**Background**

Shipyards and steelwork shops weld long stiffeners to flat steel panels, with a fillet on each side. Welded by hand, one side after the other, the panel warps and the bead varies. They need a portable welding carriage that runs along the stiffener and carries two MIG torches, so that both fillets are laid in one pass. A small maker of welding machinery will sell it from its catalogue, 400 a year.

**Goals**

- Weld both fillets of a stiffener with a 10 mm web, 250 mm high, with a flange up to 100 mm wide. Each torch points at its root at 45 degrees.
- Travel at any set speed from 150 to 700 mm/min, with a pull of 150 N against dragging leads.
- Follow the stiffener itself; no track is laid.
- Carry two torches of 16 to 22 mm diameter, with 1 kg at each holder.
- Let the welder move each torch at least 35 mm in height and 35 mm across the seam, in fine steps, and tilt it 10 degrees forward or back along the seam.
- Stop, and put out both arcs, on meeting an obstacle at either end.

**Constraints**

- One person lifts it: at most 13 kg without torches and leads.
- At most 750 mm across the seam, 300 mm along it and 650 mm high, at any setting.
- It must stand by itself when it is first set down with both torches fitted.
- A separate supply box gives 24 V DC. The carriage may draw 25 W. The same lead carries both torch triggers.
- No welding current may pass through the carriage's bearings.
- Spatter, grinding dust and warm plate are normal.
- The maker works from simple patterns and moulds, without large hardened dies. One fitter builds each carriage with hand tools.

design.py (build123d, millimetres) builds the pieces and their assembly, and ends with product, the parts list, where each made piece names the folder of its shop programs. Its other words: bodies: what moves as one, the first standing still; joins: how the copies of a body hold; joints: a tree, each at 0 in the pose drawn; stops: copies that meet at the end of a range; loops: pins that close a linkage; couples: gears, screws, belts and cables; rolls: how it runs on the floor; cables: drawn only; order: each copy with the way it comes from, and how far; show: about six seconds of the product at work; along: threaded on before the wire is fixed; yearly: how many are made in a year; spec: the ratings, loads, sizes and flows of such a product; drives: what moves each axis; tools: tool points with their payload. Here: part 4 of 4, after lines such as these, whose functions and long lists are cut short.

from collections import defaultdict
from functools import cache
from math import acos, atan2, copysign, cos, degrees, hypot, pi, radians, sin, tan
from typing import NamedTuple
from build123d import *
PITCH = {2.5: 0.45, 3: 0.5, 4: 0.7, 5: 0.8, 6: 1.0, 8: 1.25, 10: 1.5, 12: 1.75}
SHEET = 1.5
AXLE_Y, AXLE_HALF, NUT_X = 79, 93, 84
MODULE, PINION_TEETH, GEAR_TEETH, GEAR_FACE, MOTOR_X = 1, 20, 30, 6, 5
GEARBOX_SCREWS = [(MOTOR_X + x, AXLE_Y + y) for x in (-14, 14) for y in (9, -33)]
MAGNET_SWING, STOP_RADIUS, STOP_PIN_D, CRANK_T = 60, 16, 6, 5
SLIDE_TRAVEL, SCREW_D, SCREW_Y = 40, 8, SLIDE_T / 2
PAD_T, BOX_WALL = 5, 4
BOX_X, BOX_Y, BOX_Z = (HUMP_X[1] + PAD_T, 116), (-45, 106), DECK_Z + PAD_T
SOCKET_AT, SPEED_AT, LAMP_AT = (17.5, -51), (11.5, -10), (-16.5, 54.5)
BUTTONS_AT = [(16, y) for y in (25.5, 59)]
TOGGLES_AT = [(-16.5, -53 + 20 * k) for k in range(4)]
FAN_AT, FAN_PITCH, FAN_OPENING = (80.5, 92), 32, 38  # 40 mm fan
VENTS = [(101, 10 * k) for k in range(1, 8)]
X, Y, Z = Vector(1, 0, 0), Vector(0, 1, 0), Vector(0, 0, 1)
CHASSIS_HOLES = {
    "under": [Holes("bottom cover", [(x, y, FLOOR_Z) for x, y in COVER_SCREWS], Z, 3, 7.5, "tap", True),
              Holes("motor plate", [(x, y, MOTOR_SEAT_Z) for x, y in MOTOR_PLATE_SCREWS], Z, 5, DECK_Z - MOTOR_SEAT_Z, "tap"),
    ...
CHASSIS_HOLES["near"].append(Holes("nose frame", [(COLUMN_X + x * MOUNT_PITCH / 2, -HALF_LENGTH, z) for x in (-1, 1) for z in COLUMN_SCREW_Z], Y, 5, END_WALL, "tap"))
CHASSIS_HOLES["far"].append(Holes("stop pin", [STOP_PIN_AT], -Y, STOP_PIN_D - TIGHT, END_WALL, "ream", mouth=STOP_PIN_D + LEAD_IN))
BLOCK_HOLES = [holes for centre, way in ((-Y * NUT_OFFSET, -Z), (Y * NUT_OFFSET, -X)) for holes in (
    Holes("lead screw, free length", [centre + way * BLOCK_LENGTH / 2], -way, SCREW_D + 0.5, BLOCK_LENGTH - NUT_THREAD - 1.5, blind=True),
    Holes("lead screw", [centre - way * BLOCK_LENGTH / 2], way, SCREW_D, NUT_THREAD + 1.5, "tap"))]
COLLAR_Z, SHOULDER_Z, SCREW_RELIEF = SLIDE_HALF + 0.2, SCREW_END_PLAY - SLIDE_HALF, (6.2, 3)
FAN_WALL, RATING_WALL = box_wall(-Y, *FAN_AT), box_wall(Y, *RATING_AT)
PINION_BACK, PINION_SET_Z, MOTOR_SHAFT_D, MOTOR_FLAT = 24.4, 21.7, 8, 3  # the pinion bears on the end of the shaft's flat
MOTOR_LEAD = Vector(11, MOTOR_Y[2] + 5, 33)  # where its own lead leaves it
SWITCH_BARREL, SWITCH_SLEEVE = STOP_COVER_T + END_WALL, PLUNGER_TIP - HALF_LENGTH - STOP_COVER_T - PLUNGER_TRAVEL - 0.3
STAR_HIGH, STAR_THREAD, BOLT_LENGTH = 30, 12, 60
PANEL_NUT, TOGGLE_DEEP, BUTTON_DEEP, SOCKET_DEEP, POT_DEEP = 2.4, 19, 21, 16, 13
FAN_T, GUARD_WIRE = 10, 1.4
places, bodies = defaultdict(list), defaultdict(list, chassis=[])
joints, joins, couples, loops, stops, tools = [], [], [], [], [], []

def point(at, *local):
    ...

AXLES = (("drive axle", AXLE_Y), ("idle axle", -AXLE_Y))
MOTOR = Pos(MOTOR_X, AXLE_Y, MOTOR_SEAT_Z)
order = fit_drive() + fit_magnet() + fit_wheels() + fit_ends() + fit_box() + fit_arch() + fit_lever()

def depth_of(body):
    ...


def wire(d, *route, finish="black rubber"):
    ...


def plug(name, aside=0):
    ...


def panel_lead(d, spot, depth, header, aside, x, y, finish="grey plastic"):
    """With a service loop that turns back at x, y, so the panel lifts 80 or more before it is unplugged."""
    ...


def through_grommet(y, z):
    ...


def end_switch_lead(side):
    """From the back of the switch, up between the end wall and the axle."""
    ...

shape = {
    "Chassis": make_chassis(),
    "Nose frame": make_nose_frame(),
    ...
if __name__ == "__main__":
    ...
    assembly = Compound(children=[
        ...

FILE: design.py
        *[at * shape["Switch nut"] for at in places["Switch nut"]],  # Switch nut
        *[at * shape["Potentiometer"] for at in places["Potentiometer"]],  # Potentiometer
        *[at * shape["Potentiometer shaft"] for at in places["Potentiometer shaft"]],  # Potentiometer shaft
        *[at * shape["Potentiometer nut"] for at in places["Potentiometer nut"]],  # Potentiometer nut
        *[at * shape["Speed knob"] for at in places["Speed knob"]],  # Speed knob
        *[at * shape["Socket"] for at in places["Socket"]],  # Socket
        *[at * shape["Socket cap"] for at in places["Socket cap"]],  # Socket cap
        *[at * shape["Lamp"] for at in places["Lamp"]],  # Lamp
        *[at * shape["Fan"] for at in places["Fan"]],  # Fan
        *[at * shape["Fan guard"] for at in places["Fan guard"]],  # Fan guard
        *[at * shape["Lock nut M3"] for at in places["Lock nut M3"]],  # Lock nut M3
        *[at * shape["Grommet"] for at in places["Grommet"]],  # Grommet
        *[at * shape["Insulating sleeve"] for at in places["Insulating sleeve"]],  # Insulating sleeve
        *[at * shape["Cable tie"] for at in places["Cable tie"]],  # Cable tie
        *[at * shape["Standoff"] for at in places["Standoff"]],  # Standoff
        *[at * shape["Clinch nut"] for at in places["Clinch nut"]],  # Clinch nut
        *[at * shape["Rivet"] for at in places["Rivet"]],  # Rivet
        *[at * shape["Stop pin"] for at in places["Stop pin"]],  # Stop pin
        *[at * shape["Pull dowel"] for at in places["Pull dowel"]],  # Pull dowel
        *[at * shape["Spring pin"] for at in places["Spring pin"]],  # Spring pin
        *[at * shape["Dowel 4x26"] for at in places["Dowel 4x26"]],  # Dowel 4x26
        *[at * shape["Dowel 5x12"] for at in places["Dowel 5x12"]],  # Dowel 5x12
        *[at * shape["Dowel 5x70"] for at in places["Dowel 5x70"]],  # Dowel 5x70
        *[at * shape["Bumper screw"] for at in places["Bumper screw"]],  # Bumper screw
        *[at * shape["Nut M5"] for at in places["Nut M5"]],  # Nut M5
        *[at * shape["Nut M10"] for at in places["Nut M10"]],  # Nut M10
        *[at * shape["Washer M4"] for at in places["Washer M4"]],  # Washer M4
        *[at * shape["Washer M5"] for at in places["Washer M5"]],  # Washer M5
        *[at * shape["Washer M6"] for at in places["Washer M6"]],  # Washer M6
        *[at * shape["Washer M10"] for at in places["Washer M10"]],  # Washer M10
        *[at * shape["Large washer M6"] for at in places["Large washer M6"]],  # Large washer M6
        *[at * shape["Spring washer M6"] for at in places["Spring washer M6"]],  # Spring washer M6
        *[at * shape["Lock washer"] for at in places["Lock washer"]],  # Lock washer
        *[at * shape["Wave washer"] for at in places["Wave washer"]],  # Wave washer
        *[at * shape["Button screw M3x8"] for at in places["Button screw M3x8"]],  # Button screw M3x8
        *[at * shape["Button screw M4x8"] for at in places["Button screw M4x8"]],  # Button screw M4x8
        *[at * shape["Button screw M4x16"] for at in places["Button screw M4x16"]],  # Button screw M4x16
        *[at * shape["Cap screw M3x10"] for at in places["Cap screw M3x10"]],  # Cap screw M3x10
        *[at * shape["Cap screw M4x10"] for at in places["Cap screw M4x10"]],  # Cap screw M4x10
        *[at * shape["Cap screw M5x8"] for at in places["Cap screw M5x8"]],  # Cap screw M5x8
        *[at * shape["Cap screw M5x20"] for at in places["Cap screw M5x20"]],  # Cap screw M5x20
        *[at * shape["Cap screw M6x12"] for at in places["Cap screw M6x12"]],  # Cap screw M6x12
        *[at * shape["Cap screw M8x20"] for at in places["Cap screw M8x20"]],  # Cap screw M8x20
        *[at * shape["Countersunk screw M4x16"] for at in places["Countersunk screw M4x16"]],  # Countersunk screw M4x16
        *[at * shape["Countersunk screw M4x12"] for at in places["Countersunk screw M4x12"]],  # Countersunk screw M4x12
        *[at * shape["Countersunk screw M6x12"] for at in places["Countersunk screw M6x12"]],  # Countersunk screw M6x12
        *[at * shape["Gib screw M4x10"] for at in places["Gib screw M4x10"]],  # Gib screw M4x10
        *[at * shape["Socket screw M3x10"] for at in places["Socket screw M3x10"]],  # Socket screw M3x10
        *[at * shape["Lever screw M6x20"] for at in places["Lever screw M6x20"]],  # Lever screw M6x20
        *[at * shape["Lever screw M6x12"] for at in places["Lever screw M6x12"]],  # Lever screw M6x12

        *[at * shape["Scale screw M2.5x4"] for at in places["Scale screw M2.5x4"]],  # Scale screw M2.5x4
        *[at * shape["Pan screw M3x6"] for at in places["Pan screw M3x6"]],  # Pan screw M3x6
        *[at * shape["Pan screw M3x20"] for at in places["Pan screw M3x20"]],  # Pan screw M3x20
        *[at * shape["Pan screw M4x8"] for at in places["Pan screw M4x8"]],  # Pan screw M4x8
        *[at * shape["Pan screw M4x10"] for at in places["Pan screw M4x10"]],  # Pan screw M4x10
        *[at * shape["Set screw M3x4"] for at in places["Set screw M3x4"]],  # Set screw M3x4
        *[at * shape["Set screw M4x5"] for at in places["Set screw M4x5"]],  # Set screw M4x5
    ])


def thread(male, d, pitch, start, end):
    return {"male": male, "d": d, "pitch": pitch, "from": list(start), "to": list(end)}


def tapped(*sides):
    return [thread(False, h.d, h.pitch, Vector(p), Vector(p) + h.way * h.depth) for side in sides for h in side if h.kind == "tap" for p in h.at]


def unit(name, finish, material, grams, *threads, **more):
    return {"bought": name, "finish": finish, "material": material, "grams": grams, **({"threads": list(threads)} if threads else {}), **more}


CAST, BAR = "aluminium A356", "aluminium 6061-T6"
PAINT, ANODISED, BLUE = "#a3a6a4 paint", "#d8dad8 anodised aluminium", "#1d5590 plastic"
GEARMOTOR = "DC motor 24 V 15 W 3000 rpm with 300:1 right-angle worm gearhead, Hall encoder and plugged lead"
BEARING = "flanged ball bearing F6000-2RS 10 x 26 x 8"
END_SWITCH = "plunger limit switch M12, normally closed, spring return, 30 V 2 A"
POLES = ((1.25, "red plastic"), (-1.25, "black plastic"))
POTENTIOMETER = "24 mm potentiometer 10 k 0.5 W, M9 bushing, knurled 6 mm friction shaft"

product = {
    "name": "Twin-torch magnetic fillet welding carriage",
    "yearly": 400,
    "pieces": {
        "Chassis": {"folder": "chassis", "material": CAST, "finish": PAINT, "threads": tapped(*CHASSIS_HOLES.values())},
        "Nose frame": {"folder": "nose_frame", "material": CAST, "finish": PAINT},
        "Foot frame": {"folder": "foot_frame", "material": CAST, "finish": PAINT},
        "Outer arm": {"folder": "outer_arm", "material": CAST, "finish": PAINT},
        "Control housing": {"folder": "control_housing", "material": CAST, "finish": PAINT},
        "Near guide arm": {"folder": "near_guide_arm", "material": CAST, "finish": PAINT},
        "Far guide arm": {"folder": "far_guide_arm", "material": CAST, "finish": PAINT},
        "Switch cover": {"folder": "switch_cover", "material": CAST, "finish": PAINT},
        "Magnet lever": {"folder": "magnet_lever", "material": CAST, "finish": PAINT},
        "Torch bracket": {"folder": "torch_bracket", "material": CAST, "finish": PAINT},
        "Tie rod": {"folder": "tie_rod", "material": "steel C45", "finish": "chrome"},
        "Hinge rod": {"folder": "hinge_rod", "material": "steel C45", "finish": "chrome"},
        "Hinge bush": {"folder": "hinge_bush", "material": "phosphor bronze", "finish": "bronze"},
        "Axle": {"folder": "axle", "material": "steel C45", "finish": "zinc steel"},
        "Idle axle": {"folder": "idle_axle", "material": "steel C45", "finish": "zinc steel"},
        "Gear spacer": {"folder": "gear_spacer", "material": "mild steel S235", "finish": "zinc steel"},
        "Chain shoe": {"folder": "chain_shoe", "material": "brass C360", "finish": "brass"},
        "Wheel hub": {"folder": "wheel_hub", "material": BAR, "finish": "aluminium"},
        "Tyre": {"folder": "tyre", "material": "rubber CR", "finish": "black rubber"},
        "Motor plate": {"folder": "motor_plate", "material": "mild steel S235", "finish": "zinc steel"},
        "Magnet shaft": {"folder": "magnet_shaft", "material": "steel C45", "finish": "zinc steel"},
        "Shaft bush": {"folder": "shaft_bush", "material": "phosphor bronze", "finish": "bronze"},
        "Magnet arm": {"folder": "magnet_arm", "material": BAR, "finish": "aluminium"},
        "Magnet yoke": {"folder": "magnet_yoke", "material": "mild steel S235", "finish": "zinc steel"},
        "Magnet link": {"folder": "magnet_link", "material": "mild steel S235", "finish": "zinc steel"},
        "Magnet hanger": {"folder": "magnet_hanger", "material": BAR, "finish": "aluminium"},
        "Magnet crank": {"folder": "magnet_crank", "material": "mild steel S235", "finish": "zinc steel"},
        "Near hood": {"folder": "near_hood", "material": "steel DC01", "finish": PAINT},
        "Far hood": {"folder": "far_hood", "material": "steel DC01", "finish": PAINT},
        "Apron": {"folder": "apron", "material": "brass C260", "finish": "brass"},
        "Bottom cover": {"folder": "bottom_cover", "material": "stainless steel 304", "finish": "stainless steel"},
        "Guide roller": {"folder": "guide_roller", "material": "brass C360", "finish": "brass"},
        "Roller pin": {"folder": "roller_pin", "material": "stainless steel 303", "finish": "stainless steel"},
        "Inner slide body": {"folder": "inner_slide_body", "material": BAR, "finish": ANODISED},
        "Outer slide body": {"folder": "outer_slide_body", "material": BAR, "finish": ANODISED},
        "Knob cap": {"folder": "knob_cap", "material": BAR, "finish": ANODISED},
        "Tail cap": {"folder": "tail_cap", "material": BAR, "finish": ANODISED},
        "Gib": {"folder": "gib", "material": "brass C360", "finish": "brass"},
        "Cross block": {"folder": "cross_block", "material": "free-cutting steel 11SMnPb30", "finish": "blackened steel", "threads": tapped(BLOCK_HOLES)},
        "Lead screw": {"folder": "lead_screw", "material": "stainless steel 303", "finish": "stainless steel", "threads": [thread(True, SCREW_D, PITCH[SCREW_D], (0, 0, SHOULDER_Z), (0, 0, COLLAR_Z - SCREW_RELIEF[1]))]},
        "Slide knob": {"folder": "slide_knob", "material": BAR, "finish": "aluminium"},
        "Scale": {"folder": "scale", "material": "aluminium 5052-H32", "finish": ANODISED},
        "Stem": {"folder": "stem", "material": "brass C360", "finish": "brass"},
        "Cradle": {"folder": "cradle", "material": "brass CC754S", "finish": "brass"},
        "Jaw": {"folder": "jaw", "material": BAR, "finish": "#1c1c1e anodised aluminium"},
        "Jaw bush": {"folder": "jaw_bush", "material": "phenolic laminate", "finish": "black plastic"},
        "Jaw lid": {"folder": "jaw_lid", "material": BAR, "finish": "#1c1c1e anodised aluminium"},
        "Panel": {"folder": "panel", "material": "aluminium 5052-H32", "finish": ANODISED},
        "Rating plate": {"folder": "rating_plate", "material": "aluminium 5052-H32", "finish": ANODISED},
        "Base pad": {"folder": "base_pad", "material": "acetal (POM)", "finish": BLUE},
        "Back pad": {"folder": "back_pad", "material": "rubber NBR", "finish": BLUE},
        "Board tray": {"folder": "board_tray", "material": "galvanised steel DX51D", "finish": "zinc steel"},
        "Control board": {"folder": "control_board", "material": "FR4", "finish": "green plastic"},
        "Gearmotor": unit(GEARMOTOR, "zinc steel", "steel", 370, *(thread(False, 4, 0.7, (x - MOTOR_X, y - AXLE_Y, 0), (x - MOTOR_X, y - AXLE_Y, 9)) for x, y in GEARBOX_SCREWS)),
        "Gearmotor output": unit(GEARMOTOR, "steel", "steel", 14),
        "Bevel pinion": unit("straight bevel pinion, module 1, 20 teeth, hardened, 8 mm D bore", "blackened steel", "steel", 13, thread(False, 3, 0.5, (MOTOR_FLAT, 0, PINION_SET_Z), (7.5, 0, PINION_SET_Z))),
        "Bevel gear": unit("straight bevel gear, module 1, 30 teeth, hardened, 12 mm keyed bore", "blackened steel", "steel", 36),
        "Gear shim": unit("shim ring DIN 988 12 x 18 x 0.5", "steel", "steel", 0.6),
        "Sprocket": unit("sprocket 04C, 12 teeth, hardened, 10 mm keyed bore", "blackened steel", "steel", 17),
        "Chain": unit("roller chain 04C, 62 links", "blackened steel", "steel", 60),
        "Bearing outer ring": unit(BEARING, "steel", "steel", 15),
        "Bearing inner ring": unit(BEARING, "steel", "steel", 6),
        "Key 3x3x10": unit("parallel key DIN 6885 A 3x3x10", "steel", "steel", 0.7),
        "Key 3x3x14": unit("parallel key DIN 6885 A 3x3x14", "steel", "steel", 1),
        "Key 4x4x12": unit("parallel key DIN 6885 A 4x4x12", "steel", "steel", 1.4),
        "Magnet": unit("neodymium block magnet N38SH 60 x 25 x 10, two countersunk holes", "chrome", "steel", 108),
        "Disc spring": unit("disc spring DIN 2093 20 x 10.2 x 1", "blackened steel", "spring steel", 1.8),
        "Clevis pin": unit("clevis pin 5 x 27, grooved for a clip", "zinc steel", "steel", 4.7),
        "Clip": {"bought": "DIN6799 3.2"},
        "End switch": unit(END_SWITCH, "chrome", "brass", 28, thread(True, 12, 1, (0, 0, 0), (0, 0, -SWITCH_BARREL))),
        "End plunger": unit(END_SWITCH, "black plastic", "acetal (POM)", 1),
        "Lock lever": unit("ball-handle clamp lever M8 x 25", "chrome", "steel", 45, thread(True, 8, 1.25, (0, 0, 0), (0, 0, -25))),
        "Clamp lever": unit("ball-handle clamp lever M6 x 26", "chrome", "steel", 48, thread(True, 6, 1, (0, 0, 0), (0, 0, -26))),
        "Star knob": unit("star knob 40, through thread M6", "black plastic", "bakelite", 23, thread(False, 6, 1, (0, 0, 0), (0, 0, STAR_THREAD))),
        "Swing bolt": unit("swing bolt M6 x 60, 4 mm eye", "zinc steel", "steel", 16, thread(True, 6, 1, (0, 0, 8), (0, 0, BOLT_LENGTH))),
        "Toggle switch": unit("two-pole changeover toggle switch 30 V 3 A, M12 bushing", "chrome", "brass", 16, thread(True, 12, 0.75, (0, 0, -SHEET), (0, 0, 6))),
        "Black boot": unit("toggle switch sealing boot M12, black", "black rubber", "rubber", 1, thread(False, 12, 0.75, (0, 0, PANEL_NUT), (0, 0, 6.6))),
        "Blue boot": unit("toggle switch sealing boot M12, blue", "#1a1f9a plastic", "rubber", 1, thread(False, 12, 0.75, (0, 0, PANEL_NUT), (0, 0, 6.6))),
        "Start button": unit("push button, normally open, 30 V 3 A, M12 bushing", "chrome", "brass", 14, thread(True, 12, 0.75, (0, 0, -SHEET), (0, 0, 7))),
        "Stop button": unit("push button, normally closed, 30 V 3 A, M12 bushing", "chrome", "brass", 14, thread(True, 12, 0.75, (0, 0, -SHEET), (0, 0, 7))),
        "Button boot": unit("push button sealing boot M12", "black rubber", "rubber", 2, thread(False, 12, 0.75, (0, 0, PANEL_NUT), (0, 0, 7.4))),
        "Switch nut": unit("panel nut M12 x 0.75", "chrome", "brass", 1.6, thread(False, 12, 0.75, (0, 0, 0), (0, 0, PANEL_NUT))),
        "Potentiometer": unit(POTENTIOMETER, "zinc steel", "steel", 18, thread(True, 9, 0.75, (0, 0, -SHEET), (0, 0, 6))),
        "Potentiometer shaft": unit(POTENTIOMETER, "aluminium", "aluminium", 2),
        "Potentiometer nut": unit("panel nut M9 x 0.75", "zinc steel", "steel", 0.9, thread(False, 9, 0.75, (0, 0, 0), (0, 0, 2))),
        "Speed knob": unit("skirted pointer knob 29, for a knurled 6 mm shaft", "black plastic", "ABS", 7),
        "Socket": unit("round 7-pole flanged panel socket, keyed, 25 mm, 10 A", "chrome", "zinc", 42),
        "Socket cap": unit("dust cap with strap for a 25 mm socket", "black rubber", "rubber", 5),
        "Lamp": {"bought": "LED 5", "finish": "#6e1020 plastic"},
        "Fan": unit("fan 40 x 40 x 10, 24 V 1.2 W", "black plastic", "PBT-GF30", 15),
        "Lock nut M3": {"bought": "ISO10511 M3", "finish": "zinc steel"},
        "Fan guard": unit("wire finger guard for a 40 mm fan", "chrome", "steel", 4),
        "Grommet": unit("slit rubber grommet for a 20 mm hole, 9.5 bore", "black rubber", "rubber", 4),
        "Insulating sleeve": unit("insulating shoulder washer M4, nylon, 6 x 3.8", "white plastic", "PA6", 0.2),
        "Cable tie": unit("cable tie 2.5 mm", "black plastic", "PA6", 0.2),
        "Standoff": {"bought": "STANDOFF M3x8"},
        "Clinch nut": {"bought": "CLINCH M4"},
        "Rivet": {"bought": "RIVET 2x4.5", "finish": "copper"},
        "Stop pin": {"bought": "ISO2338 6x16"},
        "Pull dowel": unit("pull dowel DIN 7979 4 x 10", "steel", "steel", 0.9),
        "Spring pin": unit("slotted spring pin ISO 8752 4 x 18", "blackened steel", "spring steel", 1.1),
        "Dowel 4x26": {"bought": "ISO2338 4x26", "finish": "blackened steel"},
        "Dowel 5x12": {"bought": "ISO2338 5x12"},
        "Dowel 5x70": unit("hardened dowel pin DIN 6325 5 x 70", "steel", "steel", 10.8),
        "Bumper screw": unit("socket cap screw M5 x 30, fully threaded", "zinc steel", "steel", 5.5, thread(True, 5, 0.8, (0, 0, -1), (0, 0, -30))),
        "Nut M5": {"bought": "ISO4032 M5", "finish": "zinc steel"},
        "Nut M10": unit("hexagon lock nut M10 with a nylon patch", "zinc steel", "steel", 10, thread(False, 10, 1.5, (0, 0, 0), (0, 0, 8.4))),
        "Washer M4": {"bought": "ISO7089 M4", "finish": "zinc steel"},
        "Washer M5": {"bought": "ISO7089 M5", "finish": "zinc steel"},
        "Washer M6": {"bought": "ISO7089 M6", "finish": "zinc steel"},
        "Washer M10": {"bought": "ISO7089 M10", "finish": "zinc steel"},
        "Large washer M6": unit("large washer ISO 7093 M6", "zinc steel", "steel", 2.8),
        "Spring washer M6": unit("spring lock washer DIN 127 M6", "zinc steel", "spring steel", 1),
        "Lock washer": unit("heavy washer 8.4 x 21 x 2", "zinc steel", "steel", 4.5),
        "Wave washer": {"bought": "DIN137 M8"},
        "Gib screw M4x10": unit("socket set screw M4 x 10 with a nylon locking patch", "blackened steel", "steel", 0.7, thread(True, 4, 0.7, (0, 0, 0), (0, 0, -10))),
        "Socket screw M3x10": unit("countersunk cross screw ISO 7046 M3 x 10", "zinc steel", "steel", 0.6, thread(True, 3, 0.5, (0, 0, -1.5), (0, 0, -10))),
        "Lever screw M6x20": unit("countersunk cross screw ISO 7046 M6 x 20", "brass", "steel", 5, thread(True, 6, 1, (0, 0, -3), (0, 0, -20))),
        "Lever screw M6x12": unit("countersunk cross screw ISO 7046 M6 x 12", "brass", "steel", 3.1, thread(True, 6, 1, (0, 0, -3), (0, 0, -12))),
        "Scale screw M2.5x4": unit("wafer-head cross screw M2.5 x 4", "brass", "steel", 0.2, thread(True, 2.5, 0.45, (0, 0, 0), (0, 0, -4))),
        # Set screws, and all screws of the drive and the magnet, go in with thread locker.
        "Button screw M3x8": {"bought": "ISO7380 M3x8", "finish": "zinc steel"},
        "Button screw M4x8": {"bought": "ISO7380 M4x8", "finish": "zinc steel"},
        "Button screw M4x16": {"bought": "ISO7380 M4x16", "finish": "zinc steel"},
        "Cap screw M3x10": {"bought": "ISO4762 M3x10", "finish": "zinc steel"},
        "Cap screw M4x10": {"bought": "ISO4762 M4x10", "finish": "zinc steel"},
        "Cap screw M5x8": {"bought": "ISO4762 M5x8", "finish": "zinc steel"},
        "Cap screw M5x20": {"bought": "ISO4762 M5x20", "finish": "zinc steel"},
        "Cap screw M6x12": {"bought": "ISO4762 M6x12", "finish": "zinc steel"},
        "Cap screw M8x20": {"bought": "ISO4762 M8x20", "finish": "zinc steel"},
        "Countersunk screw M4x16": {"bought": "ISO10642 M4x16", "finish": "zinc steel"},
        "Countersunk screw M4x12": {"bought": "ISO10642 M4x12", "finish": "zinc steel"},
        "Countersunk screw M6x12": {"bought": "ISO10642 M6x12", "finish": "blackened steel"},
        "Pan screw M3x6": {"bought": "ISO7045 M3x6", "finish": "zinc steel"},
        "Pan screw M3x20": {"bought": "ISO7045 M3x20", "finish": "zinc steel"},
        "Pan screw M4x8": {"bought": "ISO7045 M4x8", "finish": "zinc steel"},
        "Pan screw M4x10": {"bought": "ISO7045 M4x10", "finish": "zinc steel"},
        "Set screw M3x4": {"bought": "ISO4026 M3x4", "finish": "zinc steel"},
        "Set screw M4x5": {"bought": "ISO4026 M4x5", "finish": "zinc steel"},
    },
    "bodies": dict(bodies),
    "joins": joins,
    "joints": sorted(joints, key=lambda j: depth_of(j["moves"])),
    "stops": stops,
    "couples": couples,
    "loops": loops,
    "rolls": {"along": [0, 1, 0], "wheels": [[body, f"Tyre-{2 * k + side}"] for k, (body, _) in enumerate(AXLES) for side in (1, 2)], "driven_by": "drive axle"},
    # 3000 rpm / 300 / 1.5 is 6.7 rpm, or 1050 mm a minute; 15 W at 27 % over worm, spur and bevel stages gives 5.8 N m.
    "drives": [{"joint": "drive axle", "by": ["Gearmotor-1", "Gearmotor output-1"], "rated": 5.8, "peak": 5.8, "speed": 40}],
    "tools": tools,
    # Rails: +24 V, 2 A, from the separate supply box through the socket, the 2 A fuse and the power toggle; +5 V, 40 mA, from the board's regulator.
    # Motor (limited to 0.9 A): DRV8871 bridge and an 8 A contact of the run relay, six-core lead. Its encoder: +5 V and two inputs of the controller, same lead.
    # The start button latches the run relay through the stop button and the end switch ahead, which the direction toggle picks: either cuts the motor and both torches,
    # and the carriage backs off an end stop. The controller drops the run relay when the encoder shows a stall, and won't run if a contact has stuck. No brake: the worm locks.
    # Torch triggers: a relay and a toggle each, out through the socket; the controller releases them only while it travels. Fan: +24 V.
    # Speed pot and the direction toggle's second pole: +5 V and the controller's inputs. Power lamp: +5 V. No two plugs have the same number of poles.
    "cables": [wire(4.5, ((MOTOR * Pos(MOTOR_LEAD)).position, X), *through_grommet(0, 2), ((63, -23, 98), (1, 0.8, 0)), plug("motor")),
               wire(2.6, *end_switch_lead(-1), ((34, -79, 39), (-0.3, 1, 0.3)), ((20, -62, 62), (-0.2, 0.6, 1)), ((22, -40, 77), (0.3, 1, 0.4)), *through_grommet(-1.7, -2.2), ((60, -19, 92), (0, 1, 0.6)), plug("near end")),
               wire(2.6, *end_switch_lead(1), ((28.5, 91, 47), Z), ((28.2, 91, 58), Z), ((28, 78, 72), -Y), ((28, 30, 74), -Y), ((23, -14, 78), -Y), *through_grommet(1.7, -2.2), ((59, -13, 95), (-0.2, 1, 0.3)), plug("far end")),
               *(wire(1.2, ((FAN_AT[0] + 18.5, BOX_Y[0] + BOX_WALL + FAN_T - 0.8, FAN_AT[1] + 10 + s), Y), plug("fan", s), finish=colour) for s, colour in POLES),
               *(panel_lead(d, (SOCKET_AT[0] + s, SOCKET_AT[1]), SOCKET_DEEP, "socket", s, 102 + s / 2, 36, "black rubber") for d, s in ((2.6, -5), (3, 3))),
               panel_lead(3, SPEED_AT, POT_DEEP, "buttons", -7.5, 86, -12),
               *(panel_lead(1.2, (LAMP_AT[0] + s, LAMP_AT[1]), 9.6, "buttons", -1.25 + s, 76 + s, 25, colour) for s, colour in POLES),
               *(panel_lead(2.6, spot, BUTTON_DEEP, "buttons", aside, x, y) for spot, aside, x, y in zip(BUTTONS_AT, (3.75, 8.75), (91, 95), (2, 20))),
               *(panel_lead(3 if k == 3 else 2.6, spot, TOGGLE_DEEP, "toggles", 5.5 * k - 9, 65 - 4 * k, 60 + 8 * k) for k, spot in enumerate(TOGGLES_AT))],
    "spec": {"size": [600, 270, 570], "grams": 11000,
             "volts": 24, "watts": 25, "loads": [{"joint": "drive axle", "newton_metres": 3.75}],
             "flows": [{"of": "air", "bar": 0, "in": point(FAN_WALL.location, 0, 12, -2), "out": [*VENTS[3], BOX_Z + 1], "bore": 3}]},
    "order": order,
    "show": [{"move": {"magnet": MAGNET_SWING, "arch lock": 90, "inner stem clamp": 60, "outer stem clamp": 60}, "seconds": 0.5},
             {"move": {"arch hinge": -9, "inner work angle": -5, "outer work angle": 47, "far guide": 12, "near guide": 22}, "seconds": 1.2},
             {"move": {"magnet": 0, "arch lock": 0, "inner stem clamp": 0, "outer stem clamp": 0}, "seconds": 0.5},
             {"move": {"inner height knob": 360 * 10, "outer height knob": 360 * 18}, "seconds": 0.8}, {"move": {"inner cross knob": 360 * 10.75, "outer cross knob": 360 * 18}, "seconds": 0.7},
             {"move": {"speed knob": 90}, "seconds": 0.3}, {"move": {"drive axle": 360}, "seconds": 2.6, "steady": True}],
}
